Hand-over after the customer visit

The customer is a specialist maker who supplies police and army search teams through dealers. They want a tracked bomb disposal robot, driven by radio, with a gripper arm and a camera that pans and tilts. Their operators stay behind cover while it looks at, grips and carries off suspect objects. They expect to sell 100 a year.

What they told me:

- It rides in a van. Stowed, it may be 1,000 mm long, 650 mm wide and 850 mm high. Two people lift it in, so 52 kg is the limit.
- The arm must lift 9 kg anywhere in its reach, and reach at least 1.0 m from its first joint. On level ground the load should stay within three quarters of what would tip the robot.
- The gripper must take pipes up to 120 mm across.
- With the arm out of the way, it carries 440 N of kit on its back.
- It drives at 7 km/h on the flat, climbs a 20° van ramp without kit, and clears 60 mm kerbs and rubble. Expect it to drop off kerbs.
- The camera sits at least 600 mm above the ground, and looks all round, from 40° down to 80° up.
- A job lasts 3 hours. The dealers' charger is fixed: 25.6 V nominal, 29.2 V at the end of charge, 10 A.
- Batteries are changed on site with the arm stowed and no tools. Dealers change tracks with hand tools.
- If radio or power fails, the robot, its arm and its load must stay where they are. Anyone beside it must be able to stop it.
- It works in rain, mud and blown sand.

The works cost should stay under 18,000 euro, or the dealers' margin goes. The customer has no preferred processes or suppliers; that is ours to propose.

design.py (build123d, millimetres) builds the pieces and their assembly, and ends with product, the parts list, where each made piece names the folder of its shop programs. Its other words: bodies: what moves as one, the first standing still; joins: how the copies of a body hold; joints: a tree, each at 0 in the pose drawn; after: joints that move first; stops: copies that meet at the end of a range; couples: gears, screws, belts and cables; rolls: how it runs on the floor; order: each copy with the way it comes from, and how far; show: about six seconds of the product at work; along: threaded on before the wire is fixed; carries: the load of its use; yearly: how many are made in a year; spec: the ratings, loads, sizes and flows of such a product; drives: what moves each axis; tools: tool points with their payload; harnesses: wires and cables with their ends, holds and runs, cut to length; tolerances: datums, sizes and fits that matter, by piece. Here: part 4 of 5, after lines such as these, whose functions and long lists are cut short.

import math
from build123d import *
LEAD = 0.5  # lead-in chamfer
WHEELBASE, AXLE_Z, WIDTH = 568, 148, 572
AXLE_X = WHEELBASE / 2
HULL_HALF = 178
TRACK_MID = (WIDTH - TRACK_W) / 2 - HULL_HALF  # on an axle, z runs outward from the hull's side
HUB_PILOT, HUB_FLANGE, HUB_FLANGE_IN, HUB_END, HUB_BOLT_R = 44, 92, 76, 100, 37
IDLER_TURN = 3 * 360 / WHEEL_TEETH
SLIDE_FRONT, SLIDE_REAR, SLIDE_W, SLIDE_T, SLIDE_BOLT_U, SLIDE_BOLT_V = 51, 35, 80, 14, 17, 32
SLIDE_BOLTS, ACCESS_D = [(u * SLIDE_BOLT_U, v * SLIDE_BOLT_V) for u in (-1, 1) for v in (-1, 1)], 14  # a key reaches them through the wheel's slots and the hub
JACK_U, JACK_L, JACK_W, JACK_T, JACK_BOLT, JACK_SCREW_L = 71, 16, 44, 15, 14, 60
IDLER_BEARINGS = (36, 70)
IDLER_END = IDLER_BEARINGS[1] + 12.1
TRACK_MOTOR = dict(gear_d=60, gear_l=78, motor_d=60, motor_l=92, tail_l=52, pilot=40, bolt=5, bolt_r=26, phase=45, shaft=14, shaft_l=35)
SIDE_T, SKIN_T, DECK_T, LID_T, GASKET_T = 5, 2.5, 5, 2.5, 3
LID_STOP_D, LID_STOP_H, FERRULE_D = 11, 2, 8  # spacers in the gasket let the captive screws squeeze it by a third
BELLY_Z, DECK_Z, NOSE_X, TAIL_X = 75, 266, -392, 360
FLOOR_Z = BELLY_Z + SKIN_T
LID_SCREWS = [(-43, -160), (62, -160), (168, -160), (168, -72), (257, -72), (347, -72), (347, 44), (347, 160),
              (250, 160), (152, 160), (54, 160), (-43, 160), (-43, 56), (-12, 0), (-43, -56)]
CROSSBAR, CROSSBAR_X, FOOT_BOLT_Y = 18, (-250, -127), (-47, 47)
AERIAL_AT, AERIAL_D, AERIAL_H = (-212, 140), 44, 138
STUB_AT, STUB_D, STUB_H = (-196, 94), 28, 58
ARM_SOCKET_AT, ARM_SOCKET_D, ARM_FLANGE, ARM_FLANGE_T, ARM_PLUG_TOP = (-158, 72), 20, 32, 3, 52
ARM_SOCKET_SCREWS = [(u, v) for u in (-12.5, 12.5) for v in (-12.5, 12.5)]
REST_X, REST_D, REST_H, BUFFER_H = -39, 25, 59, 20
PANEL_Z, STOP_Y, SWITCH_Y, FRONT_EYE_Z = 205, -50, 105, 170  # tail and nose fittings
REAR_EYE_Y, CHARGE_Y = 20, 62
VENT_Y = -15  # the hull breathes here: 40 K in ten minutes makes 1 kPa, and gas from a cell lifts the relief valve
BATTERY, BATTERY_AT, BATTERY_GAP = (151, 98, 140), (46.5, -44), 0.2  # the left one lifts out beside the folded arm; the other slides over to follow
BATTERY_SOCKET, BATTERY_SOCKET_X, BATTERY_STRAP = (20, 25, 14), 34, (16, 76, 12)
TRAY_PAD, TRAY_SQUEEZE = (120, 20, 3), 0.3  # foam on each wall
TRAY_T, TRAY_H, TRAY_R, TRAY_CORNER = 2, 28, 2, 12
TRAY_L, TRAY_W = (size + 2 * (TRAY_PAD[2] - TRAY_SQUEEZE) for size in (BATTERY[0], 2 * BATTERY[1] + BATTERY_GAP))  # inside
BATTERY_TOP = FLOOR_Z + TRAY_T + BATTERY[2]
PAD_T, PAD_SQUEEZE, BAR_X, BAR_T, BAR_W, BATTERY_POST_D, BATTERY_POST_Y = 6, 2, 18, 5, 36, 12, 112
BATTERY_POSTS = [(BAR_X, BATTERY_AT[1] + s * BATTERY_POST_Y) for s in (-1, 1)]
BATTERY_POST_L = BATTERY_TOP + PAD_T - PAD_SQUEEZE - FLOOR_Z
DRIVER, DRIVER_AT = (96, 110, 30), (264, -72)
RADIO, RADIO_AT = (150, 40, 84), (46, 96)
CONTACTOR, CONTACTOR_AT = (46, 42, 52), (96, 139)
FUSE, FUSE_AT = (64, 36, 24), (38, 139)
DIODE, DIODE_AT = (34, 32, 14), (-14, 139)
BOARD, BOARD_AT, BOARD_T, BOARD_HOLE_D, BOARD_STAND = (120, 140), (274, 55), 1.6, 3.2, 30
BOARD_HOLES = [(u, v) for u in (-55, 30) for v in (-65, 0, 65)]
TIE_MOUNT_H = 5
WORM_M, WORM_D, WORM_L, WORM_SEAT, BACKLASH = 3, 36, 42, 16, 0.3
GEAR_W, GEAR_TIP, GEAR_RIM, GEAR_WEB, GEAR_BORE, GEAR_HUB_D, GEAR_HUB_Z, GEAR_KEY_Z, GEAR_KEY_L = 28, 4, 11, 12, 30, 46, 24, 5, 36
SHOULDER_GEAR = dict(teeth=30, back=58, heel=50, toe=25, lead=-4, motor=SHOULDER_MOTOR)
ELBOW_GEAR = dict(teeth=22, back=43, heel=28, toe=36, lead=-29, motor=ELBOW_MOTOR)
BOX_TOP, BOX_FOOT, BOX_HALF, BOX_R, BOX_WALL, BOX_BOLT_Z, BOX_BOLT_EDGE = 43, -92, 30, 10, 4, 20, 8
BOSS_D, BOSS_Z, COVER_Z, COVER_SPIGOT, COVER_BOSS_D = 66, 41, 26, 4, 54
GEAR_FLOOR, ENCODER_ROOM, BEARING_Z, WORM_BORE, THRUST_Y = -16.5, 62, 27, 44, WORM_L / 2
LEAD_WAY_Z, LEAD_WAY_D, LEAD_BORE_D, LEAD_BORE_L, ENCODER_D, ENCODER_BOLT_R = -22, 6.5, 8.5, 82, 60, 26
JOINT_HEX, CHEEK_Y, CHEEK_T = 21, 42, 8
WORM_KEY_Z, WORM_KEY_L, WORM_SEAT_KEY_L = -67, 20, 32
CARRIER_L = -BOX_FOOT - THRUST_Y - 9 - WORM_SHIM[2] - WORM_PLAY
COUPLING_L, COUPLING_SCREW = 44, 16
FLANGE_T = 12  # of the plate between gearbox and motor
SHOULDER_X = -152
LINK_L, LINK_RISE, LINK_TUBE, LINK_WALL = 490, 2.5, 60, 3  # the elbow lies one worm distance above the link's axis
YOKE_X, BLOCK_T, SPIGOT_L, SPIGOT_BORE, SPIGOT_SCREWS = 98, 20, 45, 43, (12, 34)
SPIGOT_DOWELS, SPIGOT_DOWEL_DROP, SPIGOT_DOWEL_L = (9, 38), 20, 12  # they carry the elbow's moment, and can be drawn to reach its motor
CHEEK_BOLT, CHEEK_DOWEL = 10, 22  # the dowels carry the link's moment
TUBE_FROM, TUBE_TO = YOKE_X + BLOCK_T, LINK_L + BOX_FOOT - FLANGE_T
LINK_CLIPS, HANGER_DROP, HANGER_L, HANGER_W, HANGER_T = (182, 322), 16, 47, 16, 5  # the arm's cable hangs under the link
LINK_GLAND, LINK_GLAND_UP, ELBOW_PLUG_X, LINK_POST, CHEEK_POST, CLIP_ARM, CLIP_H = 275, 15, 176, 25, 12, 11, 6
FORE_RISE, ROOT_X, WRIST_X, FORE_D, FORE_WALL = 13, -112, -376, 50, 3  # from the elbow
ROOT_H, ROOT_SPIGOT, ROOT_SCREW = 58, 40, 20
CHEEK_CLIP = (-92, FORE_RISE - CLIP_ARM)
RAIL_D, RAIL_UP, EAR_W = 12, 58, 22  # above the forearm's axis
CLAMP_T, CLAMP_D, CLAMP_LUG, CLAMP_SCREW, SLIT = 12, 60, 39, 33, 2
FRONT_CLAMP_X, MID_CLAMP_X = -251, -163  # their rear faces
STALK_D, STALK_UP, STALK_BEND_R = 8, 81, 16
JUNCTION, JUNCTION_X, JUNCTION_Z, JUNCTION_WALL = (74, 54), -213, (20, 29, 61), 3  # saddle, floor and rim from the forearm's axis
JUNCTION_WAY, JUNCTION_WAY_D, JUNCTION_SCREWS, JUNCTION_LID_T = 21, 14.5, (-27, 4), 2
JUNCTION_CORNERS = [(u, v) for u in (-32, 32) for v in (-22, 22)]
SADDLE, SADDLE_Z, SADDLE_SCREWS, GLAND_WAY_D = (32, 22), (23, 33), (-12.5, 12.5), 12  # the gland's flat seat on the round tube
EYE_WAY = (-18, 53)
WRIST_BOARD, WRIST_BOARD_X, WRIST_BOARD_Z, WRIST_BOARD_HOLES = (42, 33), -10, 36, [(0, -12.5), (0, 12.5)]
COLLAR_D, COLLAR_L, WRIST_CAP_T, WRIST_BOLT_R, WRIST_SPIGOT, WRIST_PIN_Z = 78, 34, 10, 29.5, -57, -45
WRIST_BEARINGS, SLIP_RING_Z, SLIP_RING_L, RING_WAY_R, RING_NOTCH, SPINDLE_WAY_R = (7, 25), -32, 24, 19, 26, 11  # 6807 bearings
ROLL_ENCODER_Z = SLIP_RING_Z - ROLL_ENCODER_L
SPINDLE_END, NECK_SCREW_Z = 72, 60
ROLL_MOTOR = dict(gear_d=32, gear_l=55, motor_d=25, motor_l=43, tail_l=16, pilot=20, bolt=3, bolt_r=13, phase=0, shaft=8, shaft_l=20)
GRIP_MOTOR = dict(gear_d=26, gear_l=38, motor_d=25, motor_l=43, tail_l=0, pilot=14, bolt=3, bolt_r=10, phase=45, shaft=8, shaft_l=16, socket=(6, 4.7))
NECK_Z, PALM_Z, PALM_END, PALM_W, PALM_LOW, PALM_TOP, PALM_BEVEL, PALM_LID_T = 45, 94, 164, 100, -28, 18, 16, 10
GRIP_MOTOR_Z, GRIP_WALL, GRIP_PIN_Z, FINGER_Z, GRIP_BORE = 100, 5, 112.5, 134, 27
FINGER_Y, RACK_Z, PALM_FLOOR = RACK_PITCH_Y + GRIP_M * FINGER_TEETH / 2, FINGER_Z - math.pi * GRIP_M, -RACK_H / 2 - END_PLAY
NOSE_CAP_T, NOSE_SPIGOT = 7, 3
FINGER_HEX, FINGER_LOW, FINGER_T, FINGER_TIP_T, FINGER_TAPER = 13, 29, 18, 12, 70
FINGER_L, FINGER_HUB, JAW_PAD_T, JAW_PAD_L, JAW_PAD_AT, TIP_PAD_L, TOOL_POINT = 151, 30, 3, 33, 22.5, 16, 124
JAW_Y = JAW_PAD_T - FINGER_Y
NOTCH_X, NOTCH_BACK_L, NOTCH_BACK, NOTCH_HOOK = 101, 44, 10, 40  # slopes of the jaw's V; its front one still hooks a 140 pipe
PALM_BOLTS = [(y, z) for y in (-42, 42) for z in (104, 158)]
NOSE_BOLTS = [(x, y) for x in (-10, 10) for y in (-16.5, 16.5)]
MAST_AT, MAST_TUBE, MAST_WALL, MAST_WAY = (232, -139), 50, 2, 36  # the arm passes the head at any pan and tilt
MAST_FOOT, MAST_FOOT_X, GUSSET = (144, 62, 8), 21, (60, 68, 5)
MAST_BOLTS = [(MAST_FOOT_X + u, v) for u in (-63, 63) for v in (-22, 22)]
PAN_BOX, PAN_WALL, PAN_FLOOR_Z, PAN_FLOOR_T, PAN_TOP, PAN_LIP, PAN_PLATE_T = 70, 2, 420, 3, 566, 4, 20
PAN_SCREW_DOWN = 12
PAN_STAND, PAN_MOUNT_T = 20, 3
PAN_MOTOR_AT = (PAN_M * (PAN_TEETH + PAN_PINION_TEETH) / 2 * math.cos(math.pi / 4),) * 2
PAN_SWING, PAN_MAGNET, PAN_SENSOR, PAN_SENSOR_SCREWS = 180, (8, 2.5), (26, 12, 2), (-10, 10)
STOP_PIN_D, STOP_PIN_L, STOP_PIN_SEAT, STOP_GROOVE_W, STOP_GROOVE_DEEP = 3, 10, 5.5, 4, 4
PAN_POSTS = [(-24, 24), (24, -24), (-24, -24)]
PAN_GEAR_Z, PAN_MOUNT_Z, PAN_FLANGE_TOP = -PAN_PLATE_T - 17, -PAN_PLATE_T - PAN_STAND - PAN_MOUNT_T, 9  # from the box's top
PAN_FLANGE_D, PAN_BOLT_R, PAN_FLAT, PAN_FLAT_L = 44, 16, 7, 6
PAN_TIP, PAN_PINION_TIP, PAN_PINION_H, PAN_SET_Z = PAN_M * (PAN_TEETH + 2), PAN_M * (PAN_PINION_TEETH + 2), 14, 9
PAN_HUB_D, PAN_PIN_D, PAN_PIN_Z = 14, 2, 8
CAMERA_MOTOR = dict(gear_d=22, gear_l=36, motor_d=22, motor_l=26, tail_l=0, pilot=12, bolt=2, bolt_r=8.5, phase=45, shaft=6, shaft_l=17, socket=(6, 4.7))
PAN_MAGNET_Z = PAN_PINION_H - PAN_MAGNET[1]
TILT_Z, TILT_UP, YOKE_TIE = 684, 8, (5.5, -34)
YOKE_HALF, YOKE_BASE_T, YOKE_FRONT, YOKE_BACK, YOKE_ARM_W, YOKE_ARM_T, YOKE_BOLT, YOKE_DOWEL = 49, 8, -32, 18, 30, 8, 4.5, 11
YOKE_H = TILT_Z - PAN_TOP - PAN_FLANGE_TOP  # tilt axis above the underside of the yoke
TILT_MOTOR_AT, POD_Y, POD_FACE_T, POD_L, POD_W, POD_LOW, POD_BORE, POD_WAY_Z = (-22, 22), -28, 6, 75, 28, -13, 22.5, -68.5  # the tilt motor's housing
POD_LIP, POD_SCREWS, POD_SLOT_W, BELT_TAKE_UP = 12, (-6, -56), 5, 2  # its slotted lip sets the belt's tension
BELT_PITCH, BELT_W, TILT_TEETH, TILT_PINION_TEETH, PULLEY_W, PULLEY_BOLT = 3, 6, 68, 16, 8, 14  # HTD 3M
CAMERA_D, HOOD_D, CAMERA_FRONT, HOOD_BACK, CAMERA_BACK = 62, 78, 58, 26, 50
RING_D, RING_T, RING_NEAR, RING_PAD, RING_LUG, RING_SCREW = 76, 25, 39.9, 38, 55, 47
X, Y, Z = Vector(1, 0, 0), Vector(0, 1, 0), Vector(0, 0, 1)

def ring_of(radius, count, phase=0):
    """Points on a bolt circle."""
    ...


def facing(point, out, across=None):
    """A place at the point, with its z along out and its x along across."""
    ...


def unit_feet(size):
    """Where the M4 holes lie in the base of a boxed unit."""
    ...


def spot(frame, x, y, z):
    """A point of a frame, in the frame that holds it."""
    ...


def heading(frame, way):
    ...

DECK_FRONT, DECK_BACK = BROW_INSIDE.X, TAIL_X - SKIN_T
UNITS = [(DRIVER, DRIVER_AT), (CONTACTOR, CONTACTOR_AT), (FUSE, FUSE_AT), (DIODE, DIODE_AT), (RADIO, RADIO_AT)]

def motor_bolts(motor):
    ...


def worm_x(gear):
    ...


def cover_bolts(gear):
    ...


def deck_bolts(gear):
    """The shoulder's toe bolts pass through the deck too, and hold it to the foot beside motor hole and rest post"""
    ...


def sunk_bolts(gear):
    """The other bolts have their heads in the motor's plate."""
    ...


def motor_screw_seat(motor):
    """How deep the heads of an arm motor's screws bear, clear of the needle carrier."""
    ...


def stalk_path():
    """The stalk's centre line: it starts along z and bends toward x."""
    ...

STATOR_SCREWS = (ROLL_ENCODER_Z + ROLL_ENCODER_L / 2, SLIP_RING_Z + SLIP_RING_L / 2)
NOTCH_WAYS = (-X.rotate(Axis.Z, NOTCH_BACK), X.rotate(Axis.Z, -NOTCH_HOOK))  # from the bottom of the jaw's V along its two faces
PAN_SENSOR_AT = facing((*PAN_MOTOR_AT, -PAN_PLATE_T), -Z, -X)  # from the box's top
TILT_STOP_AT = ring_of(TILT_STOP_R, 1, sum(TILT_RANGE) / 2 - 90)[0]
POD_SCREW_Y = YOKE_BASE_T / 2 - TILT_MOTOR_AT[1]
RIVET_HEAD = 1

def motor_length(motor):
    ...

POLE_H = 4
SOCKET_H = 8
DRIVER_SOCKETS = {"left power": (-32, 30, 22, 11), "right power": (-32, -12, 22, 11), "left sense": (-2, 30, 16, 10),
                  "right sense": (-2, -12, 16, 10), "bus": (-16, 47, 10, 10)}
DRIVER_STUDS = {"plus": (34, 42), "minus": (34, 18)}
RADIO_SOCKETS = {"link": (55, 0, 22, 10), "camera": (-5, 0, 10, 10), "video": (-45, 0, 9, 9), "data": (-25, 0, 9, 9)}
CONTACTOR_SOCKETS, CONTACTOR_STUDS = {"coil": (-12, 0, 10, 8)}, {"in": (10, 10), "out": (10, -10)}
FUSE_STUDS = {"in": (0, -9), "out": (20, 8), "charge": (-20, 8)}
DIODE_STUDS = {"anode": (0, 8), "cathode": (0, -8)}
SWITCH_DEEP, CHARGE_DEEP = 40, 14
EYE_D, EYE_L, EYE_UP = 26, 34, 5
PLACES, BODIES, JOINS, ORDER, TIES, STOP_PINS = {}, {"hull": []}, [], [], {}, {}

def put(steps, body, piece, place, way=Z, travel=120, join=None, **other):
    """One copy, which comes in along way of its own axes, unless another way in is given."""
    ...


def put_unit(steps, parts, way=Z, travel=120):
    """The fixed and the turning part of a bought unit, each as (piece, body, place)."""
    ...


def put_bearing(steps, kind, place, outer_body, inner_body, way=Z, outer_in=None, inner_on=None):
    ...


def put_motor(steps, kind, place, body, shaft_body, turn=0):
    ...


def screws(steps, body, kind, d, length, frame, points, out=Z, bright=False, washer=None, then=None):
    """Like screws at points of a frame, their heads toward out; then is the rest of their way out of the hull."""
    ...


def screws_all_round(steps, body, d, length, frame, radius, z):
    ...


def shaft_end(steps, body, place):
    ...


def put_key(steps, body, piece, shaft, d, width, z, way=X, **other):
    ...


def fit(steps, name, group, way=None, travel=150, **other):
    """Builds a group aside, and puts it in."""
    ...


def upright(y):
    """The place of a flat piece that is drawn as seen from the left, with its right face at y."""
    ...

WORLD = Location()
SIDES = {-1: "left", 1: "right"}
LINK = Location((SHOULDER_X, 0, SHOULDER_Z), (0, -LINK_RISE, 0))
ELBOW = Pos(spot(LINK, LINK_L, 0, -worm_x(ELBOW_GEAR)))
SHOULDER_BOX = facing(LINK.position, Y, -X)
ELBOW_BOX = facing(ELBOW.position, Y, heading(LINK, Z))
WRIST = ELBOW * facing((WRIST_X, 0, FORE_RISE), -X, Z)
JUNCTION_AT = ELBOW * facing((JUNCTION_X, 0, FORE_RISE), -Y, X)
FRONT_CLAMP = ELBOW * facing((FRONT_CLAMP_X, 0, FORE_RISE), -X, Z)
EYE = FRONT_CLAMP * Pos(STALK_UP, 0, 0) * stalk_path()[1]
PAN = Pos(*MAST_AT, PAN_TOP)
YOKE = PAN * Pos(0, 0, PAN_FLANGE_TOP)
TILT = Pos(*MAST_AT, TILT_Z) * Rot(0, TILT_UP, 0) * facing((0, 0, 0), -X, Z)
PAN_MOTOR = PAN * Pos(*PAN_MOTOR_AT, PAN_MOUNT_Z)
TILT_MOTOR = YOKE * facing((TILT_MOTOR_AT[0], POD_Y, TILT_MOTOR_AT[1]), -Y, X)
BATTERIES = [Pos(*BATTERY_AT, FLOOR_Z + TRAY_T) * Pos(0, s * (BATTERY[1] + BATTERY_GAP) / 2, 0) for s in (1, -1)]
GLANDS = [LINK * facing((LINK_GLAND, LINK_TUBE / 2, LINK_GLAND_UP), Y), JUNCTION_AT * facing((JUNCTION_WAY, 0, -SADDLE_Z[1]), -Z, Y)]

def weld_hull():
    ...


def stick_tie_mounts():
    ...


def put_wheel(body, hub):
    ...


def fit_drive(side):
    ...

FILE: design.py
def fit_idler(side):
    name = SIDES[side]
    body, axle = f"{name} idler", facing((-AXLE_X, side * HULL_HALF, AXLE_Z), Y * side, X)
    turned_axle = axle * Rot(0, 0, IDLER_TURN)
    stub, hub = [], []
    slide = put(stub, "hull", "Idler slide", axle)
    put(stub, "hull", "Idler axle", axle, -Z, join=(slide, "press"))
    fit(ORDER, f"{name} stub", stub, Y * side)
    screws(ORDER, "hull", "Button", 5, 20, axle, [(u, v, SLIDE_T) for u, v in SLIDE_BOLTS], washer="Plain")
    put(ORDER, "hull", "Jack block", axle * Pos(JACK_U, 0, 0))
    screws(ORDER, "hull", "Button", 5, 20, axle, [(JACK_U, s * JACK_BOLT, JACK_T) for s in (-1, 1)])
    put(ORDER, "hull", "Jack nut", axle * facing((JACK_U + JACK_L / 2, 0, JACK_T / 2), X, Y), travel=30)
    jack = axle * facing((SLIDE_REAR + JACK_SCREW_L, 0, JACK_T / 2), X)  # turned from behind, between hull and wheel
    put(ORDER, "hull", "Jack screw", jack, travel=JACK_SCREW_L + 8)
    shell = put(hub, body, "Idler hub", turned_axle)
    put_bearing(hub, "Axle bearing", axle * Pos(0, 0, IDLER_BEARINGS[1]), body, "hull", -Z, outer_in=shell)
    put(hub, body, "Idler spacer", axle * Pos(0, 0, IDLER_BEARINGS[0] + 12), -Z)
    put_bearing(hub, "Axle bearing", axle * Pos(0, 0, IDLER_BEARINGS[0]), body, "hull", -Z, outer_in=shell)
    put(hub, body, "Circlip", axle * Pos(0, 0, IDLER_BEARINGS[0] - 1.8), -Z)
    fit(ORDER, f"{name} hub", hub, Y * side)
    shaft_end(ORDER, "hull", axle * Pos(0, 0, IDLER_END))
    put(ORDER, body, "Hub cap", axle * Pos(0, 0, HUB_END), join=(shell, "press"))
    put_wheel(body, turned_axle)
    belt = Pos(0, 0, AXLE_Z) * upright(side * (HULL_HALF + TRACK_MID))
    cord = put(ORDER, "hull", "Track cord", belt, in_place="wound")
    put(ORDER, "hull", "Track", belt, in_place="wound", join=(cord, "overmould"))  # endless, and walked on with the idler slid back


def fit_electrics():
    for piece, (size, (x, y)) in zip(("Track driver", "Contactor", "Fuse holder", "Charge diode", "Radio"), UNITS):
        put(ORDER, "hull", piece, Pos(x, y, FLOOR_Z), path=[[0, 0, 40], [0, 70 - y, 0], [0, 0, 200]])
        screws(ORDER, "hull", "Button", 4, 10, WORLD, [(x + u, y + v, BELLY_Z) for u, v in unit_feet(size)], -Z, washer="Sealing")
    board = Pos(*BOARD_AT, FLOOR_Z)
    for u, v in BOARD_HOLES:
        put(ORDER, "hull", "Board post", board * Pos(u, v, 0), travel=200)
    screws(ORDER, "hull", "Button", 3, 8, board, [(u, v, -SKIN_T) for u, v in BOARD_HOLES], -Z, washer="Sealing")
    put(ORDER, "hull", "Control board", board * Pos(0, 0, BOARD_STAND), travel=200)
    screws(ORDER, "hull", "Button", 3, 8, board, [(u, v, BOARD_STAND + BOARD_T) for u, v in BOARD_HOLES], then=[[0, 0, 200]])
    put(ORDER, "hull", "Hull camera", facing((NOSE_X, 0, FRONT_EYE_Z), -X, Z))
    for piece, nut, y in (("Hull vent", "16x1.5", VENT_Y), ("Hull camera", 16, REAR_EYE_Y), ("Stop button", 16, STOP_Y),
                          ("Charge socket", "16x1.5", CHARGE_Y), ("Main switch", 22, SWITCH_Y)):
        put(ORDER, "hull", piece, facing((TAIL_X, y, PANEL_Z), X, Z))
        put(ORDER, "hull", f"Panel nut M{nut}", facing((DECK_BACK, y, PANEL_Z), -X), path=[[-60, 0, 0], [0, 50 - y, 0], [0, 0, 150]])
    put(ORDER, "hull", "Aerial", Pos(*AERIAL_AT, DECK_Z))
    put(ORDER, "hull", "Stub aerial", Pos(*STUB_AT, DECK_Z))
    put(ORDER, "hull", "Rest buffer", Pos(REST_X, 0, DECK_Z + REST_H))


def fit_batteries():
    """They go in and out by hand, with the arm folded."""
    for x, y in BATTERY_POSTS:
        put(ORDER, "hull", "Battery post", Pos(x, y, FLOOR_Z), path=[[0, 0, 32], [0, -100 - y, 0], [0, 0, 200]])
    screws(ORDER, "hull", "Button", 6, 16, WORLD, [(x, y, BELLY_Z) for x, y in BATTERY_POSTS], -Z, washer="Sealing")
    for out, span in ((X, TRAY_L), (Y, TRAY_W), (-X, TRAY_L), (-Y, TRAY_W)):
        wall = Vector(*BATTERY_AT, FLOOR_Z + TRAY_H - TRAY_PAD[1] / 2) + out * span / 2
        put(ORDER, "hull", "Tray pad", facing(wall, -out, out.cross(Z)), path=[list(out * -span / 2), [0, 0, 200], [0, -400, 0]], join=("Battery tray-1", "glue"))
    way_out = [[0, 0, 190], [0, -30, 0], [0, 0, 200]]
    put(ORDER, "hull", "Battery", BATTERIES[0], path=[[0, -BATTERY[1], 0], *way_out])
    put(ORDER, "hull", "Battery", BATTERIES[1], path=way_out)
    strap = []
    bar = put(strap, "hull", "Battery bar", Pos(BAR_X, BATTERY_AT[1], FLOOR_Z + BATTERY_POST_L))
    put(strap, "hull", "Battery pad", Pos(BAR_X, BATTERY_AT[1], BATTERY_TOP - PAD_SQUEEZE), -Z, join=(bar, "glue"))
    fit(ORDER, "battery bar", strap, path=[[0, 0, 20], [0, 30, 0], [0, 0, 35], [60, 0, 0], [0, 0, 28], [0, -400, 0]])
    for x, y in BATTERY_POSTS:
        put(ORDER, "hull", "Thumb screw", Pos(x, y, FLOOR_Z + BATTERY_POST_L + BAR_T), path=[[0, 0, 17], [0, -100 - y, 0], [0, 0, 100]])


def close_hatch():
    steps, lid_z = [], DECK_Z + LID_STOP_H
    lid = put(steps, "hull", "Lid", Pos(0, 0, lid_z))
    put(steps, "hull", "Lid gasket", Pos(0, 0, DECK_Z), -Z, join=(lid, "glue"))
    for x, y in LID_SCREWS:
        put(steps, "hull", "Lid screw", Pos(x, y, lid_z + LID_T), travel=20, join=(lid, "press"))
        put(steps, "hull", "Lid spacer", Pos(x, y, DECK_Z), -Z, travel=20, join=(lid, "glue"))
    fit(ORDER, "lid", steps, path=[[0, 0, 32], [28, 0, 0], [0, 400, 0]])


def build_gearbox(name, gear, frame, body, output, lever, flange):
    """The steps of one joint's drive; lever lies along the driven link's cheeks, pointing either way."""
    rotor, axis, title, motor = f"{name} worm", heading(frame, Z), name.title(), gear["motor"]
    turn = gear["teeth"] * (math.degrees(math.atan2(lever.dot(heading(frame, Y)), lever.dot(heading(frame, X)))) - 180)
    screw_axis = frame * facing((worm_x(gear), 0, 0), Y, X)
    face, worm_at, shaft_at = screw_axis * Pos(0, 0, BOX_FOOT), screw_axis * Rot(0, 0, turn), facing(frame.position, axis, lever)
    steps, wheel_set, worm_set, carrier_set, lid, drive = [], [], [], [], [], []
    housing = put(steps, body, f"{title} housing", frame)
    put(steps, body, "Closed needle bearing", screw_axis * facing((0, 0, BOX_TOP - 0.2), -Z), -Z, join=(housing, "press"))
    rings = [put_bearing(steps, "Joint bearing", frame * Pos(0, 0, -BEARING_Z - 9), body, output)[1]]
    at = frame * Pos(0, 0, -BEARING_Z)
    code_ring = put_unit(steps, [("Encoder stator", body, at), ("Encoder rotor", output, at * Pos(0, 0, 0.5))])[1]
    screws(steps, body, "Cap", 3, 10, at, [(0, s * ENCODER_BOLT_R, 4) for s in (-1, 1)])

    shaft = put(wheel_set, output, "Joint shaft", shaft_at)
    for side in (-1, 1):
        put_key(wheel_set, output, "Wheel key", shaft_at, GEAR_BORE, 8, GEAR_KEY_Z, X * side)
    put(wheel_set, output, f"{title} worm wheel", shaft_at)
    put(wheel_set, output, "Wheel spacer", shaft_at)
    fit(steps, f"{name} wheel set", wheel_set, axis)

    put(worm_set, rotor, "Worm shaft", worm_at)
    put_key(worm_set, rotor, "Worm key", worm_at, WORM_SEAT, 5, 0)
    put(worm_set, rotor, "Worm", worm_at)
    for end in (-1, 1):
        put_bearing(worm_set, "Worm thrust", screw_axis * facing((0, 0, end * (THRUST_Y + 9)), Z * -end), body, rotor, -Z)
    fit(steps, f"{name} worm set", worm_set, heading(face, -Z), lead=math.pi * WORM_M, at=list(face.position))  # it screws itself into mesh
    carrier = put(carrier_set, body, "Needle carrier", face)
    put(carrier_set, body, "Needle bearing", face * Pos(0, 0, CARRIER_L - 12), join=(carrier, "press"))
    put(carrier_set, body, "Worm shim", face * Pos(0, 0, CARRIER_L))
    fit(steps, f"{name} carrier", carrier_set, heading(face, -Z))
    put_key(steps, rotor, "Coupling key", worm_at, 12, 4, WORM_KEY_Z, path=[list(heading(worm_at, X * 5)), list(heading(face, Z * -60))])

    cover = put(lid, body, f"{title} cover", frame)
    rings.append(put_bearing(lid, "Joint bearing", frame * Pos(0, 0, BEARING_Z), body, output, -Z)[1])
    fit(steps, f"{name} cover", lid, axis)
    screws(steps, body, "Cap", 4, 10, frame, [(x, y, BOX_HALF) for x, y in cover_bolts(gear)])
    for side, seat in ((-1, housing), (1, cover)):  # from outside and last, so that the shaft's cone enters from behind the lip
        put(steps, body, "Joint seal", frame * facing((0, 0, side * (BOSS_Z - LEAD)), Z * -side), -Z, join=(seat, "press"))
    JOINS.extend([ring, shaft, "press"] for ring in rings)
    JOINS.append([code_ring, shaft, "glue"])  # retaining compound

    coupling = worm_at * Pos(0, 0, BOX_FOOT - 8)
    put(drive, body, flange, face)
    put_motor(drive, f"{title} motor", face * Pos(0, 0, -FLANGE_T), body, rotor, turn)
    screws(drive, body, "Cap", motor["bolt"], 14, face, [(x, y, -motor_screw_seat(motor)) for x, y in motor_bolts(motor)])
    put(drive, rotor, "Coupling", coupling)
    screws(drive, rotor, "Set", 4, 4, coupling, [(-10, 0, COUPLING_SCREW)], -X)
    fit(steps, f"{name} motor set", drive, heading(face, -Z))
    screws(steps, body, "Cap", 6, 16, face, [(u, v, -5) for u, v in sunk_bolts(gear)], -Z)
    return steps


def put_cheek(steps, body, piece, frame, side, block, x, z):
    """A cheek on its joint's shaft, dowelled and screwed to the block at x, z."""
    out = Y * side
    outer = out * (CHEEK_Y + CHEEK_T)
    put(steps, body, piece, frame * upright(max(side * CHEEK_Y, outer.Y)), Z * -side, travel=20)
    for s in (-1, 1):
        put(steps, body, "Cheek dowel", frame * facing(Vector(x, 0, z + s * CHEEK_DOWEL) + outer, -out), -Z, travel=20, join=(block, "press"))
    screws(steps, body, "Button", 8, 20, frame, [Vector(x, 0, z + s * CHEEK_BOLT) + outer for s in (-1, 1)], out)
    shaft_end(steps, body, frame * facing(outer, out))


def put_clip(steps, body, piece, seat):
    put(steps, body, piece, seat * Pos(-CLIP_ARM, 0, 0), travel=20)
    screws(steps, body, "Button", 5, 8, seat, [(0, 0, 2)], washer="Plain")


def build_upper_arm():
    body, steps = "upper arm", []
    elbow = build_gearbox("elbow", ELBOW_GEAR, ELBOW_BOX, body, "forearm", X, "Elbow adapter")
    tube = put(steps, body, "Link tube", LINK * facing((TUBE_FROM, 0, 0), X, Z))
    nuts = [LINK * facing((x, LINK_TUBE / 2, -HANGER_DROP), Y, -Z) for x in LINK_CLIPS]
    for nut in nuts:
        put(steps, body, "Rivet nut", nut, travel=20, join=(tube, "stake"))
    put(steps, body, "Gland", GLANDS[0])
    fit(steps, "elbow drive", elbow, heading(LINK, X), 200)
    put(steps, body, "Link yoke", LINK * facing((YOKE_X, 0, 0), -X, Z), join=(tube, "glue"))  # epoxy fills the plug's play
    for side in (-1, 1):
        for depth in SPIGOT_DOWELS:
            seat = LINK * facing((TUBE_TO - depth, side * (LINK_TUBE / 2 - SPIGOT_DOWEL_L), -SPIGOT_DOWEL_DROP), Y * side)
            put(steps, body, "Pull dowel", seat, travel=20, join=("Elbow adapter-1", "press"))
        along = [x for depth in SPIGOT_SCREWS for x in (TUBE_FROM + depth, TUBE_TO - depth)]
        screws(steps, body, "Button", 5, 8, LINK, [(x, side * LINK_TUBE / 2, 0) for x in along], Y * side)
    for clip, nut in zip(("Wide P-clip", "P-clip"), nuts):
        post = nut * Pos(0, 0, RIVET_HEAD)
        put(steps, body, "Long clip post", post, travel=20)
        put(steps, body, "Cable hanger", post * Pos(0, 0, LINK_POST), travel=20)
        screws(steps, body, "Cap", 5, 12, post, [(0, 0, LINK_POST + HANGER_T)])
        put_clip(steps, body, clip, post * Pos(HANGER_L, 0, LINK_POST + HANGER_T))
    return steps


def finger_frame(side):
    return WRIST * facing((0, side * FINGER_Y, FINGER_Z), X, Z)


def build_gripper():
    body, steps, slider, nose = "hand", [], [], []
    put(steps, body, "Palm", WRIST)
    shaft = put_motor(steps, "Grip motor", WRIST * Pos(0, 0, GRIP_MOTOR_Z), body, "grip screw")[1]
    screws(steps, body, "Button", 3, 10, WRIST, [(x, y, GRIP_MOTOR_Z + GRIP_WALL) for x, y in motor_bolts(GRIP_MOTOR)])
    put(steps, body, "Grip washer", WRIST * Pos(0, 0, GRIP_MOTOR_Z + GRIP_WALL))
    put(steps, "grip screw", "Cross pin", WRIST * facing((-7, 0, GRIP_PIN_Z), X), join=(shaft, "press"))
    for piece in ("Grip rack", "Grip nut"):
        put(slider, "grip rack", piece, WRIST * facing((0, 0, RACK_Z), X, Z))
    fit(steps, "grip rack", slider, Z)
    put(steps, "grip screw", "Grip screw", WRIST)
    put_bearing(steps, "Grip thrust", WRIST * facing((0, 0, PALM_END - NOSE_SPIGOT), -Z), body, "grip screw", -Z)
    cap = put(nose, body, "Nose cap", WRIST * Pos(0, 0, PALM_END))
    put(nose, body, "Nose bush", WRIST * Pos(0, 0, PALM_END - NOSE_SPIGOT + LEAD), -Z, join=(cap, "press"))
    fit(steps, "gripper nose", nose, -X)
    screws(steps, body, "Button", 4, 12, WRIST, [(x, y, PALM_END + NOSE_CAP_T) for x, y in NOSE_BOLTS])
    for side, name in SIDES.items():
        pivot, spindle = finger_frame(side), []
        put(spindle, f"{name} finger", "Finger gear", pivot)
        put(spindle, f"{name} finger", "Finger O-ring", pivot * Pos(0, 0, 24))
        fit(steps, f"{name} finger gear", spindle, Z, 60)
    put(steps, body, "Palm lid", finger_frame(0) * Pos(0, 0, PALM_TOP))
    screws(steps, body, "Cap", 4, 12, WRIST, [(PALM_TOP + PALM_LID_T - 5, y, z) for y, z in PALM_BOLTS], X)
    for side, name in SIDES.items():
        pivot, jaw = finger_frame(side), []
        place = pivot * Location((0, 0, FINGER_LOW + FINGER_T / 2), (90 + 90 * side, 0, 0))
        finger = put(jaw, f"{name} finger", "Finger", place)
        for way, turn in zip(NOTCH_WAYS, (90, -90)):
            seat = place * facing(X * NOTCH_X + way * JAW_PAD_AT, way.rotate(Axis.Z, turn), way)
            put(jaw, f"{name} finger", "Jaw pad", seat, join=(finger, "glue"))
        put(jaw, f"{name} finger", "Tip pad", place * facing((FINGER_L - 1 - TIP_PAD_L / 2, JAW_Y, 0), -Y, X), join=(finger, "glue"))
        fit(steps, f"{name} jaw", jaw, Z)
        put(steps, f"{name} finger", "Finger washer", pivot * Pos(0, 0, FINGER_LOW + FINGER_T))
        screws(steps, f"{name} finger", "Button", 5, 8, pivot, [(0, 0, FINGER_LOW + FINGER_T + 1.2)])
    return steps


def build_wrist():
    body, steps, spindle_set, front = "forearm", [], [], []
    put(steps, body, "Wrist housing", WRIST)
    shaft = put_motor(steps, "Roll motor", WRIST * Pos(0, 0, WRIST_SPIGOT), body, "hand")[1]
    screws(steps, body, "Cap", 3, 10, WRIST, [(x, y, WRIST_SPIGOT + 5) for x, y in motor_bolts(ROLL_MOTOR)])
    rotors = [put_unit(steps, [(f"{unit} stator", body, WRIST * Pos(0, 0, z)), (f"{unit} rotor", "hand", WRIST * Pos(0, 0, z))])[1]
              for unit, z in (("Roll encoder", ROLL_ENCODER_Z), ("Slip ring", SLIP_RING_Z))]
    screws(steps, body, "Set", 4, 4, WRIST, [(21.5, 0, z) for z in STATOR_SCREWS], X)
    spindle = put(spindle_set, "hand", "Wrist spindle", WRIST)
    for z, way in zip(WRIST_BEARINGS, (-Z, Z)):
        put_bearing(spindle_set, "Wrist bearing", WRIST * Pos(0, 0, z), body, "hand", way, inner_on=spindle)
    fit(steps, "wrist spindle", spindle_set, -X)
    JOINS.extend([rotor, spindle, "glue"] for rotor in rotors)  # retaining compound
    put(steps, "hand", "Cross pin", WRIST * facing((-7, 0, WRIST_PIN_Z), X), join=(shaft, "press"))
    cap = put(front, body, "Wrist cap", WRIST * Pos(0, 0, COLLAR_L))
    put(front, body, "Wrist seal", WRIST * facing((0, 0, COLLAR_L + WRIST_CAP_T - 1), -Z), -Z, join=(cap, "press"))
    fit(steps, "wrist front", front, -X)
    screws(steps, body, "Cap", 4, 12, WRIST, [(x, y, COLLAR_L + WRIST_CAP_T - 5) for x, y in ring_of(WRIST_BOLT_R, 4, 45)])
    fit(steps, "gripper", build_gripper(), -X)
    screws_all_round(steps, "hand", 4, 8, WRIST, 21.5, NECK_SCREW_Z)
    return steps


def build_forearm():
    body, steps = "forearm", []
    root = ELBOW * facing((ROOT_X, 0, FORE_RISE), X, Z)
    tube = put(steps, body, "Forearm tube", ELBOW * facing((WRIST_X, 0, FORE_RISE), X, Z))
    put(steps, body, "Forearm root", root, join=(tube, "glue"))  # epoxy fills the plug's play
    screws_all_round(steps, body, 5, 8, root, FORE_D / 2, -BLOCK_T - ROOT_SCREW)
    put(steps, body, "Rail", root * facing((RAIL_UP, 0, -BLOCK_T), -Z), travel=300)
    screws(steps, body, "Cap", 6, 20, root, [(RAIL_UP, 0, 9 - BLOCK_T)])
    for piece, place in (("Mid clamp", ELBOW * facing((MID_CLAMP_X, 0, FORE_RISE), -X, Z)), ("Front clamp", FRONT_CLAMP)):
        put(steps, body, piece, place, travel=260, join=(tube, "clamp"))
        screws(steps, body, "Cap", 4, 20, place, [(-CLAMP_SCREW, -EAR_W / 2, CLAMP_T / 2)], -Y, bright=True)
    screws(steps, body, "Cap", 6, 20, FRONT_CLAMP, [(RAIL_UP, 0, CLAMP_T)])
    fit(steps, "wrist", build_wrist(), -X, 220)
    screws_all_round(steps, body, 5, 8, WRIST, FORE_D / 2, WRIST_PIN_Z)
    put(steps, body, "Stalk", FRONT_CLAMP * Pos(STALK_UP, 0, 0))
    screws(steps, body, "Set", 4, 4, FRONT_CLAMP, [(STALK_UP + STALK_D / 2 + 4, 0, CLAMP_T / 2)], X)
    put(steps, body, "Stalk nut", EYE * Pos(0, 0, EYE_UP - EYE_D / 2 - 4))
    put(steps, body, "Gripper camera", EYE)
    saddle, entry = JUNCTION_AT * facing((JUNCTION_WAY, 0, 0), -Z, X), []
    put(entry, body, "Gland saddle", saddle)
    put(entry, body, "Gland", GLANDS[1])
    fit(steps, "cable entry", entry, heading(saddle, Z))
    screws(steps, body, "Button", 3, 12, saddle, [(u, 0, SADDLE_Z[1]) for u in SADDLE_SCREWS], washer="Sealing")
    box = put(steps, body, "Junction box", JUNCTION_AT)
    screws(steps, body, "Button", 3, 8, JUNCTION_AT, [(u, 0, JUNCTION_Z[1]) for u in JUNCTION_SCREWS], washer="Plain")
    put(steps, body, "Junction bush", JUNCTION_AT * facing((JUNCTION_WAY, 0, JUNCTION_Z[1] + 1), -Z), -Z, join=(box, "glue"))
    put(steps, body, "Eye grommet", JUNCTION_AT * facing((EYE_WAY[0], JUNCTION[1] / 2, EYE_WAY[1]), Y), travel=15, join=(box, "snap"))
    board = JUNCTION_AT * Pos(WRIST_BOARD_X, 0, WRIST_BOARD_Z)
    put(steps, body, "Wrist board", board)
    screws(steps, body, "Button", 3, 6, board, [(u, v, BOARD_T) for u, v in WRIST_BOARD_HOLES])
    return steps


def fit_shoulder():
    shoulder = build_gearbox("shoulder", SHOULDER_GEAR, SHOULDER_BOX, "hull", "upper arm", heading(LINK, X), "Shoulder foot")
    fit(ORDER, "shoulder drive", shoulder, Z, 200)
    screws(ORDER, "hull", "Cap", 8, 30, WORLD, [(x, y, DECK_Z + FLANGE_T) for x in CROSSBAR_X for y in FOOT_BOLT_Y])
    under_deck = Pos(SHOULDER_X - worm_x(SHOULDER_GEAR), 0, DECK_Z - DECK_T)
    screws(ORDER, "hull", "Cap", 6, 30, under_deck, [(-u, v, 0) for u, v in deck_bolts(SHOULDER_GEAR)], -Z, then=[[100, 0, 0], [0, 0, 200]])
    put_unit(ORDER, [(piece, "hull", Pos(*ARM_SOCKET_AT, DECK_Z)) for piece in ("Arm socket", "Arm plug")])
    screws(ORDER, "hull", "Button", 3, 8, Pos(*ARM_SOCKET_AT, DECK_Z), [(u, v, ARM_FLANGE_T) for u, v in ARM_SOCKET_SCREWS])


def fit_arm():
    links = build_upper_arm()
    fit(links, "forearm", build_forearm(), Z)
    put_cheek(links, "forearm", "Guard cheek", ELBOW, -1, "Forearm root-1", ROOT_X - BLOCK_T / 2, FORE_RISE)
    put_cheek(links, "forearm", "Elbow cheek", ELBOW, 1, "Forearm root-1", ROOT_X - BLOCK_T / 2, FORE_RISE)
    post = ELBOW * facing((CHEEK_CLIP[0], CHEEK_Y + CHEEK_T, CHEEK_CLIP[1]), Y, -Z)
    put(links, "forearm", "Short clip post", post, travel=20)
    put_clip(links, "forearm", "P-clip", post * Pos(0, 0, CHEEK_POST))
    fit(ORDER, "links", links, Z)
    for side in SIDES:
        put_cheek(ORDER, "upper arm", "Shoulder cheek", LINK, side, "Link yoke-1", YOKE_X + BLOCK_T / 2, 0)
    put(ORDER, "forearm", "Junction lid", JUNCTION_AT * Pos(0, 0, JUNCTION_Z[2]))
    screws(ORDER, "forearm", "Button", 3, 8, JUNCTION_AT, [(u, v, JUNCTION_Z[2] + JUNCTION_LID_T) for u, v in JUNCTION_CORNERS])


def build_head():
    body, steps, drive = "yoke", [], []
    base = put(steps, body, "Yoke base", YOKE)
    put(steps, body, "Yoke grommet", YOKE * Pos(0, 0, YOKE_BASE_T), travel=15, join=(base, "snap"))
    TIES["yoke"] = put(steps, body, "Tie mount", YOKE * Pos(*YOKE_TIE, YOKE_BASE_T), join=(base, "glue"))
    for side in SIDES:
        for x in (-YOKE_DOWEL, YOKE_DOWEL):
            put(steps, body, "Small dowel", YOKE * facing((x, side * (YOKE_HALF - STOP_PIN_SEAT), YOKE_BASE_T / 2), Y * side), join=(base, "press"))
    housing = put(drive, body, "Tilt housing", TILT_MOTOR)
    put_motor(drive, "Tilt motor", TILT_MOTOR * Rot(0, 0, 45), body, "tilt pinion", 135)
    screws(drive, body, "Cap", 2, 10, TILT_MOTOR, [(0, s * CAMERA_MOTOR["bolt_r"], POD_FACE_T) for s in (-1, 1)])
    put(drive, body, "Tilt seal", TILT_MOTOR * facing((0, 0, POD_FACE_T), -Z), -Z, join=(housing, "press"))
    put(drive, body, "Blanking plug", TILT_MOTOR * facing((0, 0, -POD_L), -Z), join=(housing, "press"))
    pulley = TILT_MOTOR * Location((0, 0, RING_NEAR + POD_Y), (0, 0, 180))
    put(drive, "tilt pinion", "Motor pulley", pulley)
    screws(drive, "tilt pinion", "Set", 3, 4, pulley, [(5.5, 0, -2.4)], X)
    fit(steps, "tilt drive", drive, Z)
    screws(steps, body, "Button", 4, 12, TILT_MOTOR, [(-POD_W / 2, POD_SCREW_Y, z) for z in POD_SCREWS], -X, washer="Plain")
    return steps


def build_cradle():
    body, steps = "camera", []
    ring = put(steps, body, "Camera ring", TILT)
    for side in SIDES:
        put(steps, body, "Trunnion pin", TILT * facing((0, side * (CAMERA_D + 1) / 2, 0), Y * side), join=(ring, "press"))
    pulley = TILT * facing((0, -RING_NEAR, 0), -Y, X)
    put(steps, body, "Tilt pulley", pulley)
    screws(steps, body, "Cap", 3, 10, pulley, [(s * PULLEY_BOLT, 0, PULLEY_W - 3.5) for s in (-1, 1)])
    put(steps, body, "Zoom camera", TILT, join=(ring, "clamp"))
    screws(steps, body, "Cap", 4, 20, TILT, [(RING_SCREW, -EAR_W / 2, 0)], -Y)
    return steps

def fit_mast():
    mast, head, spindle, drive = [], [], [], []
    below = put(mast, "hull", "Mast foot", Pos(*MAST_AT, DECK_Z))
    for piece, z in (("Mast tube", DECK_Z + MAST_FOOT[2]), ("Pan floor", PAN_FLOOR_Z), ("Pan box", PAN_FLOOR_Z + PAN_FLOOR_T)):
        below = put(mast, "hull", piece, Pos(*MAST_AT, z), join=(below, "weld"))  # TIG
    gusset = put(mast, "hull", "Mast gusset", Pos(*MAST_AT, DECK_Z) * facing((MAST_TUBE / 2, GUSSET[2] / 2, MAST_FOOT[2]), -Y, X), X)
    JOINS.extend([gusset, other, "weld"] for other in ("Mast foot-1", "Mast tube-1"))
    fit(ORDER, "mast", mast, Z)
    screws(ORDER, "hull", "Cap", 5, 14, Pos(*MAST_AT, DECK_Z), [(u, v, MAST_FOOT[2]) for u, v in MAST_BOLTS], washer="Plain")

    put(head, "hull", "Pan plate", PAN)
    put_bearing(head, "Pan bearing", PAN * facing((0, 0, 1), -Z), "hull", "yoke", -Z)
    put(head, "yoke", "Pan spacer", PAN * Pos(0, 0, 4 - PAN_PLATE_T), -Z)
    put_bearing(head, "Pan bearing", PAN * Pos(0, 0, -PAN_PLATE_T - 1), "hull", "yoke", -Z)
    shaft = put(spindle, "yoke", "Pan shaft", PAN * Rot(0, 0, 45))
    put(spindle, "yoke", "Pan seal", PAN, -Z, join=(shaft, "press"))
    fit(head, "pan spindle", spindle, Z)
    put(head, "hull", "Pan sensor", PAN * PAN_SENSOR_AT)
    screws(head, "hull", "Cap", 2, 6, PAN * PAN_SENSOR_AT, [(u, 0, PAN_SENSOR[2]) for u in PAN_SENSOR_SCREWS])
    gear, pinion = PAN * Location((0, 0, PAN_GEAR_Z), (0, 0, 45)), PAN * Location((*PAN_MOTOR_AT, PAN_GEAR_Z), (0, 0, 45))
    put(head, "yoke", "Pan gear", gear, -Z)
    screws(head, "yoke", "Set", 3, 4, gear, [(PAN_FLAT + 4, 0, PAN_SET_Z)], X)
    for u, v in PAN_POSTS:
        put(head, "hull", "Pan post", PAN * facing((u, v, -PAN_PLATE_T), -Z))
    mount = PAN * Pos(0, 0, PAN_MOUNT_Z)
    put(drive, "hull", "Pan mount", mount)
    output = put_motor(drive, "Pan motor", PAN_MOTOR, "hull", "pan pinion", 45)[1]
    screws(drive, "hull", "Cap", 2, 6, PAN_MOTOR, [(u, v, PAN_MOUNT_T) for u, v in motor_bolts(CAMERA_MOTOR)[1::2]])
    hub = put(drive, "pan pinion", "Pan pinion", pinion)
    put(drive, "pan pinion", "Pan pin", pinion * facing((-PAN_HUB_D / 2, 0, PAN_PIN_Z), X), join=(output, "press"))
    put(drive, "pan pinion", "Pan magnet", pinion * Pos(0, 0, PAN_MAGNET_Z), join=(hub, "glue"))
    fit(head, "pan drive", drive, -Z)
    screws(head, "hull", "Button", 3, 8, mount, [(u, v, 0) for u, v in PAN_POSTS], -Z)
    fit(head, "yoke base", build_head(), Z)
    screws(head, "yoke", "Cap", 4, 14, YOKE, [(u, v, YOKE_BASE_T) for u, v in ring_of(PAN_BOLT_R, 2, 90)])
    for side, name in SIDES.items():
        arm_set, place = [], YOKE * facing((0, side * YOKE_HALF, YOKE_H), Y * side, X * -side)
        arm = put(arm_set, "yoke", "Yoke arm", place)
        put(arm_set, "yoke", "Tilt bush", place * Pos(0, 0, -1), -Z, join=(arm, "press"))
        if side > 0:
            STOP_PINS["tilt"] = put(arm_set, "yoke", "Small dowel", place * Pos(*TILT_STOP_AT, STOP_PIN_SEAT - STOP_PIN_L), -Z, join=(arm, "press"))
        else:
            fit(head, "cradle", build_cradle(), Z)
            motor_at = spot(TILT_MOTOR, 0, 0, RING_NEAR + POD_Y + PULLEY_W / 2)
            put(head, "yoke", "Tilt belt", facing(motor_at, -Y, (-TILT_MOTOR_AT[0], 0, YOKE_H - TILT_MOTOR_AT[1])),
                in_place="wound")  # endless, and looped over both pulleys before the arms go on
        fit(head, f"{name} yoke arm", arm_set, Y * side)
        screws(head, "yoke", "Button", 4, 16, place, [(s * YOKE_BOLT, YOKE_BASE_T / 2 - YOKE_H, YOKE_ARM_T) for s in (-1, 1)])
    fit(ORDER, "camera head", head, Z, 200)
    screws_all_round(ORDER, "hull", 4, 10, PAN, PAN_BOX / 2, -PAN_SCREW_DOWN)


weld_hull()
stick_tie_mounts()
for track_side in SIDES:
    fit_drive(track_side)
    fit_idler(track_side)
fit_electrics()
fit_mast()
fit_shoulder()
fit_arm()
fit_batteries()
close_hatch()


def motor_nets(name):
    return [f"{name}_A", f"{name}_B"]


def braked_nets(name):
    return motor_nets(name) + [f"{name}_FEED", f"{name}_BRAKE"]


def servo_nets(name):
    return motor_nets(name) + ["+5V", "GND", f"{name}_QA", f"{name}_QB"]


def angle_nets(name):
    return ["+5V", "GND", f"{name}_ANGLE"]


def bus_nets(name):
    return [f"{name}_DP", f"{name}_DN"]


def camera_nets(name, rail="+12V"):
    return [rail, "GND", f"VIDEO_{name}"]


ELBOW_NETS = braked_nets("ELBOW") + ["+5V", "GND"] + bus_nets("ELBOW")
ROLL_NETS = motor_nets("ROLL") + ["ROLL_FEED", "GND"]
WRIST_NETS = ROLL_NETS[:3] + angle_nets("ROLL") + motor_nets("GRIP") + camera_nets("GRIP")
ARM_NETS = ELBOW_NETS + WRIST_NETS
ZOOM_NETS = ["+12V", "GND"] + bus_nets("ZOOM") + ["GND", "VIDEO_ZOOM"]
MAST_NETS = motor_nets("PAN") + angle_nets("PAN") + servo_nets("TILT") + ZOOM_NETS
ENCODER_NETS, TRACK_NETS = ["+5V_HULL", "GND"] + bus_nets("SHOULDER"), ["STOP", "GND"] + bus_nets("TRACK")
RADIO_NETS = ["+12V_HULL", "GND", "TXD", "RXD", "GND", "VIDEO_GRIP", "GND", "VIDEO_ZOOM", "GND", "VIDEO_REAR"]
POWER_NETS, STOP_NETS = ["GND", "GND", "+24V", "DRIVES"], ["+24V_FUSED", "STOP", "STOP", "COIL"]
AMPS = {"SHOULDER": 9, "ELBOW": 4.7, "ROLL": 1.2, "GRIP": 1.6, "PAN": 0.3, "TILT": 0.3}
COLOURS = {"A": "orange", "B": "brown", "QA": "green", "QB": "grey", "ANGLE": "white", "+5V": "pink", "+12V": "red", "GND": "black", "FEED": "violet", "BRAKE": "blue"}


def end(on, by, frame, at, out, row=None, **more):
    return {"on": on, "by": by, "at": way_point(frame, *at), "out": list(heading(frame, out)), **({"row": list(heading(frame, row))} if row else {}), **more}


def way_point(frame, *at):
    return list(spot(frame, *at))


def place_of(copy):
    piece, number = copy.rsplit("-", 1)
    return PLACES[piece][int(number) - 1]


def on_board(ref, board="Control board-1", **more):
    return {"board": board, "ref": ref, **more}


def in_socket(unit, size, socket, by, row=X, **more):
    return end(unit, by, place_of(unit), (*socket[:2], size[2] + SOCKET_H), Z, row, **more)


def on_stud(unit, size, stud, out, layer=0):
    return end(unit, "ring M5", Pos(spot(place_of(unit), *stud, size[2] + POLE_H + 1.2 * layer)), (0, 0, 0), Vector(out).normalized(), Z)


def battery_plug(copy):
    return end(copy, "XT90", place_of(copy), (BATTERY_SOCKET_X, 0, BATTERY[2] + BATTERY_SOCKET[2] / 2), X, Y, keyed="either plug fits either battery")


def own_lead(copy, at, out, by="lead", row=X, **more):
    return end(copy, by, place_of(copy), at, out, row, **more)


def motor_tail(copy, motor, by="lead", **more):
    return own_lead(copy, (0, 0, -motor_length(motor)), -Z, by, **more)


def encoder_lead(copy, gear):
    """Threaded through the housing and soldered to the encoder's pads before that goes in."""
    return own_lead(copy, (gear["lead"], -math.sqrt((ENCODER_D / 2 + 1) ** 2 - gear["lead"] ** 2), LEAD_WAY_Z + BEARING_Z), -Y, "solder", Z, pitch=1.2, after=copy)


def elbow_plug(way, mate, **more):
    """One half of the pair inside the link, where the elbow drive parts from the arm."""
    return end("Link tube-1", "Micro-Fit 2x4", LINK, (ELBOW_PLUG_X, LINK_WALL + 4 - LINK_TUBE / 2, 0), way, X, mates=mate, **more)


def tied(name, along, d, aside=(0, 0, 0)):
    return {"tie": TIES[name], "at": list(spot(place_of(TIES[name]), 0, 0, TIE_MOUNT_H + d / 2) + aside), "along": list(along)}


def potted(copy, frame, at, along):
    return {"by": "glue", "on": copy, "at": way_point(frame, *at), "along": list(heading(frame, along))}


def held(copy, at, along):
    return {"by": copy, "at": way_point(place_of(copy), *at), "along": list(heading(place_of(copy), along))}


def fork(at, along):
    return {"at": list(at), "along": list(along)}


def covered(cover, *via):
    return {"via": list(via), "cover": cover}


def conductors(*spans):
    """Each span (nets, end, first pin, other end) joins consecutive pins. Video runs in coax, with its screen on the GND pin before it,
    and RS-485 in a screened twisted pair; the rest are PTFE wires, sized by their current."""
    wires, cables = [], []
    for nets, start, first_pin, finish in spans:
        for k, net in enumerate(nets):
            axis, _, kind = net.partition("_")
            ends, pins, pins_before = {"from": start, "to": finish}, (str(first_pin + k), str(k + 1)), (str(first_pin + k - 1), str(k))
            if axis == "VIDEO":
                cables.append({"kind": "coax 75 ohm torsion robot cable", "d": 1.4, **ends, "cores": [[net, *pins, "yellow", 0.1], ["GND", *pins_before, "screen", 0.1]]})
            elif kind == "DN":
                cables.append({"kind": "2x0.08 screened twisted pair robot cable", "d": 2, **ends,
                               "cores": [[nets[k - 1], *pins_before, "blue", 0.1], [net, *pins, "white", 0.1]]})
            elif kind != "DP" and not "".join(nets[k + 1:k + 2]).startswith("VIDEO"):
                amps = AMPS[axis] if kind in ("A", "B") else 0.9 if axis in ("+12V", "GND") else 0.3 if kind in ("FEED", "BRAKE") else 0.1
                gauge = 16 if amps > 6 else 20 if amps > 2 else 24 if amps > 1 else 26
                wires.append([net, f"{start}.{pins[0]}", f"{finish}.{pins[1]}", f"AWG{gauge} PTFE {COLOURS.get(axis) or COLOURS.get(kind, 'yellow')}", amps])
    return {"wires": wires, "cables": cables}


def camera_lead(nets, start, finish):
    cores = [[net, str(k), str(k), colour, 0.1] for k, (net, colour) in enumerate(zip(nets, ("red", "black", "yellow")), 1)]
    return {"kind": "3x0.08 screened cable", "d": 2.6, "from": start, "to": finish, "cores": cores}


def camera_cable(name, rail, after, lead, plug, *via, **more):
    return {"name": f"{name.title()} camera", "after": after, "ends": {"camera": lead, "plug": plug}, "runs": [["camera", *via, "plug"]],
            "cables": [camera_lead(camera_nets(name, rail), "camera", "plug")], **more}


def aerial_lead(copy, socket, aside, to_tie, to_radio):
    ends = {"aerial": own_lead(copy, (0, 0, -14), -Z), "radio": in_socket("Radio-1", RADIO, RADIO_SOCKETS[socket], "SMA", keyed="coloured sleeves")}
    return {"name": f"{socket.title()} aerial", "after": "Rest buffer-1", "ends": ends, "holds": {"side": tied("nose", X, 2.6, Z * aside)},
            "runs": [["aerial", to_tie, "side", to_radio, "radio"]], "cables": [{"kind": "coax RG316", "d": 2.5, "from": "aerial", "to": "radio", "amps": 0.1}]}


def track_leads(number, name, turn, power_length, sense_length):
    """A track motor's phases, and its cable for Hall sensors, thermistor and brake; both leave its side at that angle."""
    motor, out, radius = f"Track motor-{number}", X.rotate(Axis.Z, turn), TRACK_MOTOR["motor_d"] / 2
    back = -TRACK_MOTOR["gear_l"] - TRACK_MOTOR["motor_l"]
    ends = {"phases": own_lead(motor, out * radius + Z * (back + 12), out, row=Z), "tail": own_lead(motor, out * (radius - 1) + Z * (back - 14), out, row=Z),
            **{kind: in_socket("Track driver-1", DRIVER, DRIVER_SOCKETS[f"{name} {kind}"], by, keyed="red sleeve left, green sleeve right")
               for kind, by in (("power", "MR60"), ("sense", "Micro-Fit 2x4"))}}
    cores = zip(("+5V", "GND", "HALL_U", "HALL_V", "HALL_W", "HEAT", "BRAKE_A", "BRAKE_B"), ("pink", "grey", "yellow", "green", "blue", "white", "red", "brown"))
    return {"name": f"{name.title()} track", "after": "Track driver-1", "ends": ends, "runs": [["phases", power_length, "power"], ["tail", sense_length, "sense"]],
            "wires": [[f"{name.upper()}_{phase}", f"phases.{k}", f"power.{k}", f"AWG14 silicone {colour}", 16]
                      for k, (phase, colour) in enumerate(zip("UVW", ("yellow", "green", "blue")), 1)],
            "cables": [{"kind": "8x0.14 screened cable", "d": 5, "from": "tail", "to": "sense",
                        "cores": [[net, str(k), str(k), colour, 0.4] for k, (net, colour) in enumerate(cores, 1)]}]}


def stalk_tie(along):
    """A tie on top of the stalk, that far from its root."""
    path, frame = stalk_path()[0], place_of("Stalk-1")
    return {"tie": "Stalk-1", "at": way_point(frame, *(path @ (along / path.length) + X * (STALK_D / 2 + 1.4))), "along": list(heading(frame, path % (along / path.length)))}


# Rails: two LiFePO4 batteries in series give +24V (25.6 V, 29.2 on charge, 24 Ah), by way of the 30 A fuse and the main switch. The contactor makes
# DRIVES of it, for the track driver (2 x 20 A in the motors, set to draw 25 A at most) and, behind 20 A, the control board's bridges; the controller
# holds the sum to 28 A. A 30 A diode across the contactor leads braking current back to the batteries; harnesses Battery, Mains and Drives.
# Behind a 2 A fuse the board makes +12V_HULL (1 A: radio 8 W, two cameras 2 W) and +5V_HULL (0.5 A: controller, shoulder encoder), and for arm and
# post +12V (1 A: two cameras 7 W) and +5V (0.5 A: encoders). Each RS-485 unit has a line of its own, so a short outside leaves the robot drivable.
# The charge socket (29.2 V, 10 A) feeds the batteries through a diode, which keeps its pins dead, and the 15 A fuse; harnesses Mains and Charge.
# Track motors, their Hall sensors and spring brakes: track driver, harnesses Left track and Right track.
# Shoulder (9 A) and elbow (4.7 A): two BTN8982 each, behind a fuse of their own (10 A for AWG16, 5 A for AWG20) and a shunt whose comparator
# chops them at 11.1 and 6 A; a switch for the spring brake (0.3 A) and an absolute encoder; harnesses Hull, Arm and Elbow.
# Roll (1.2 A) and grip (1.6 A): DRV8871; the roll has a high-side switch for its spring brake (0.1 A) and an absolute encoder;
# harnesses Hull and Arm, then Roll and Roll encoder, or Slip ring and Hand.
# Pan with its angle sensor and tilt with its encoder (0.3 A each): DRV8871; harness Post, which also serves the zoom camera.
# The stop button opens the contactor's coil and the track driver's enable, so that all drives go dead and all brakes fall in; harness Hull.
# The wires are potted in the two glands, so that no water creeps between them.
HARNESSES = [
    track_leads(1, "left", 10, 100, 155),
    track_leads(2, "right", -15, 105, 110),
    {"name": "Mains", "after": "Rest buffer-1",
     "ends": {"fuse": on_stud("Fuse holder-1", FUSE, FUSE_STUDS["out"], (1, 1, 0)), "diode": on_stud("Charge diode-1", DIODE, DIODE_STUDS["anode"], (1, 1, 0)),
              "contactor": on_stud("Contactor-1", CONTACTOR, CONTACTOR_STUDS["in"], X), "switch": own_lead("Main switch-1", (0, 0, -SWITCH_DEEP), -Z, "ferrule", Y, pitch=9),
              "charge": own_lead("Charge socket-1", (0, 0, -CHARGE_DEEP), -Z, pitch=5), "minus": on_stud("Track driver-1", DRIVER, DRIVER_STUDS["minus"], (1, -1, 0), 2)},
     "holds": {"floor": tied("mains", X, 10), "guard": tied("guard", X, 10)},
     "runs": [["fuse", 135, [70, 166, 100], [115, 166, 90], "floor"], ["diode", 200, [20, 166, 92], [115, 166, 82], "floor"],
              ["floor", 155, [195, 122, 110], [212, 122, 150], "guard"], ["contactor", 170, [160, 128, 136], [212, 122, 150], "guard"],
              ["guard", 68, "switch"], ["guard", 120, [295, 90, 195], "charge", 225, [320, 20, 185], [340, -70, 150], "minus"]],
     "wires": [["BATTERY_FUSED", "fuse.1", "switch.1", "AWG10 silicone red", 28], ["+24V", "switch.2", "contactor.1", "AWG10 silicone orange", 28],
               ["CHARGER", "charge.1", "diode.1", "AWG14 silicone red", 10], ["GND", "charge.2", "minus.1", "AWG14 silicone black", 10]]},
    {"name": "Charge", "after": "Rest buffer-1",
     "ends": {"diode": on_stud("Charge diode-1", DIODE, DIODE_STUDS["cathode"], -X), "fuse": on_stud("Fuse holder-1", FUSE, FUSE_STUDS["charge"], (-1, 1, 0))},
     "runs": [["diode", 110, [-48, 145, 105], [-20, 165, 115], "fuse"]], "wires": [["CHARGE", "diode.1", "fuse.1", "AWG14 silicone red", 10]]},
    {"name": "Drives", "after": "Rest buffer-1",
     "ends": {"contactor": on_stud("Contactor-1", CONTACTOR, CONTACTOR_STUDS["out"], X), "driver": on_stud("Track driver-1", DRIVER, DRIVER_STUDS["plus"], -X)},
     "runs": [["contactor", 265, [165, 104, 136], [212, 85, 136], [255, 20, 138], [264, -16, 128], "driver"]],
     "wires": [["DRIVES", "contactor.1", "driver.1", "AWG10 silicone red", 28]]},
    {"name": "Board supply", "after": "Rest buffer-1",
     "ends": {"board": on_board("J1"), "plus": on_stud("Track driver-1", DRIVER, DRIVER_STUDS["plus"], X, 1),
              "minus": on_stud("Track driver-1", DRIVER, DRIVER_STUDS["minus"], X, 1), "contactor": on_stud("Contactor-1", CONTACTOR, CONTACTOR_STUDS["in"], (3, -1, 0), 1)},
     "runs": [["board", 105, "plus"], ["board", 120, "minus"], ["board", 250, [250, 50, 152], [205, 105, 145], "contactor"]],
     "wires": [["GND", "board.1", "minus.1", "AWG12 silicone black", 19], ["+24V", "board.3", "contactor.1", "AWG12 silicone orange", 1.2],
               ["DRIVES", "board.4", "plus.1", "AWG12 silicone red", 18]]},
    {"name": "Track bus", "after": "Rest buffer-1",
     "ends": {"board": on_board("J7"), "driver": in_socket("Track driver-1", DRIVER, DRIVER_SOCKETS["bus"], "Micro-Fit 2x2")},
     "runs": [["board", 80, "driver"]], **conductors((TRACK_NETS, "board", 1, "driver"))},
    camera_cable("REAR", "+12V_HULL", "Rest buffer-1", own_lead("Hull camera-2", (0, 0, -32), -Z), on_board("J9"), 115),
    camera_cable("FRONT", "+12V_HULL", "Rest buffer-1", own_lead("Hull camera-1", (0, 0, -32), -Z), in_socket("Radio-1", RADIO, RADIO_SOCKETS["camera"], "Micro-Fit 2x2"),
                 375, "side", 160, holds={"side": tied("nose", X, 2.6, Z * -3)}),
    aerial_lead("Aerial-1", "video", 3, 180, 125),
    aerial_lead("Stub aerial-1", "data", 0, 185, 140),
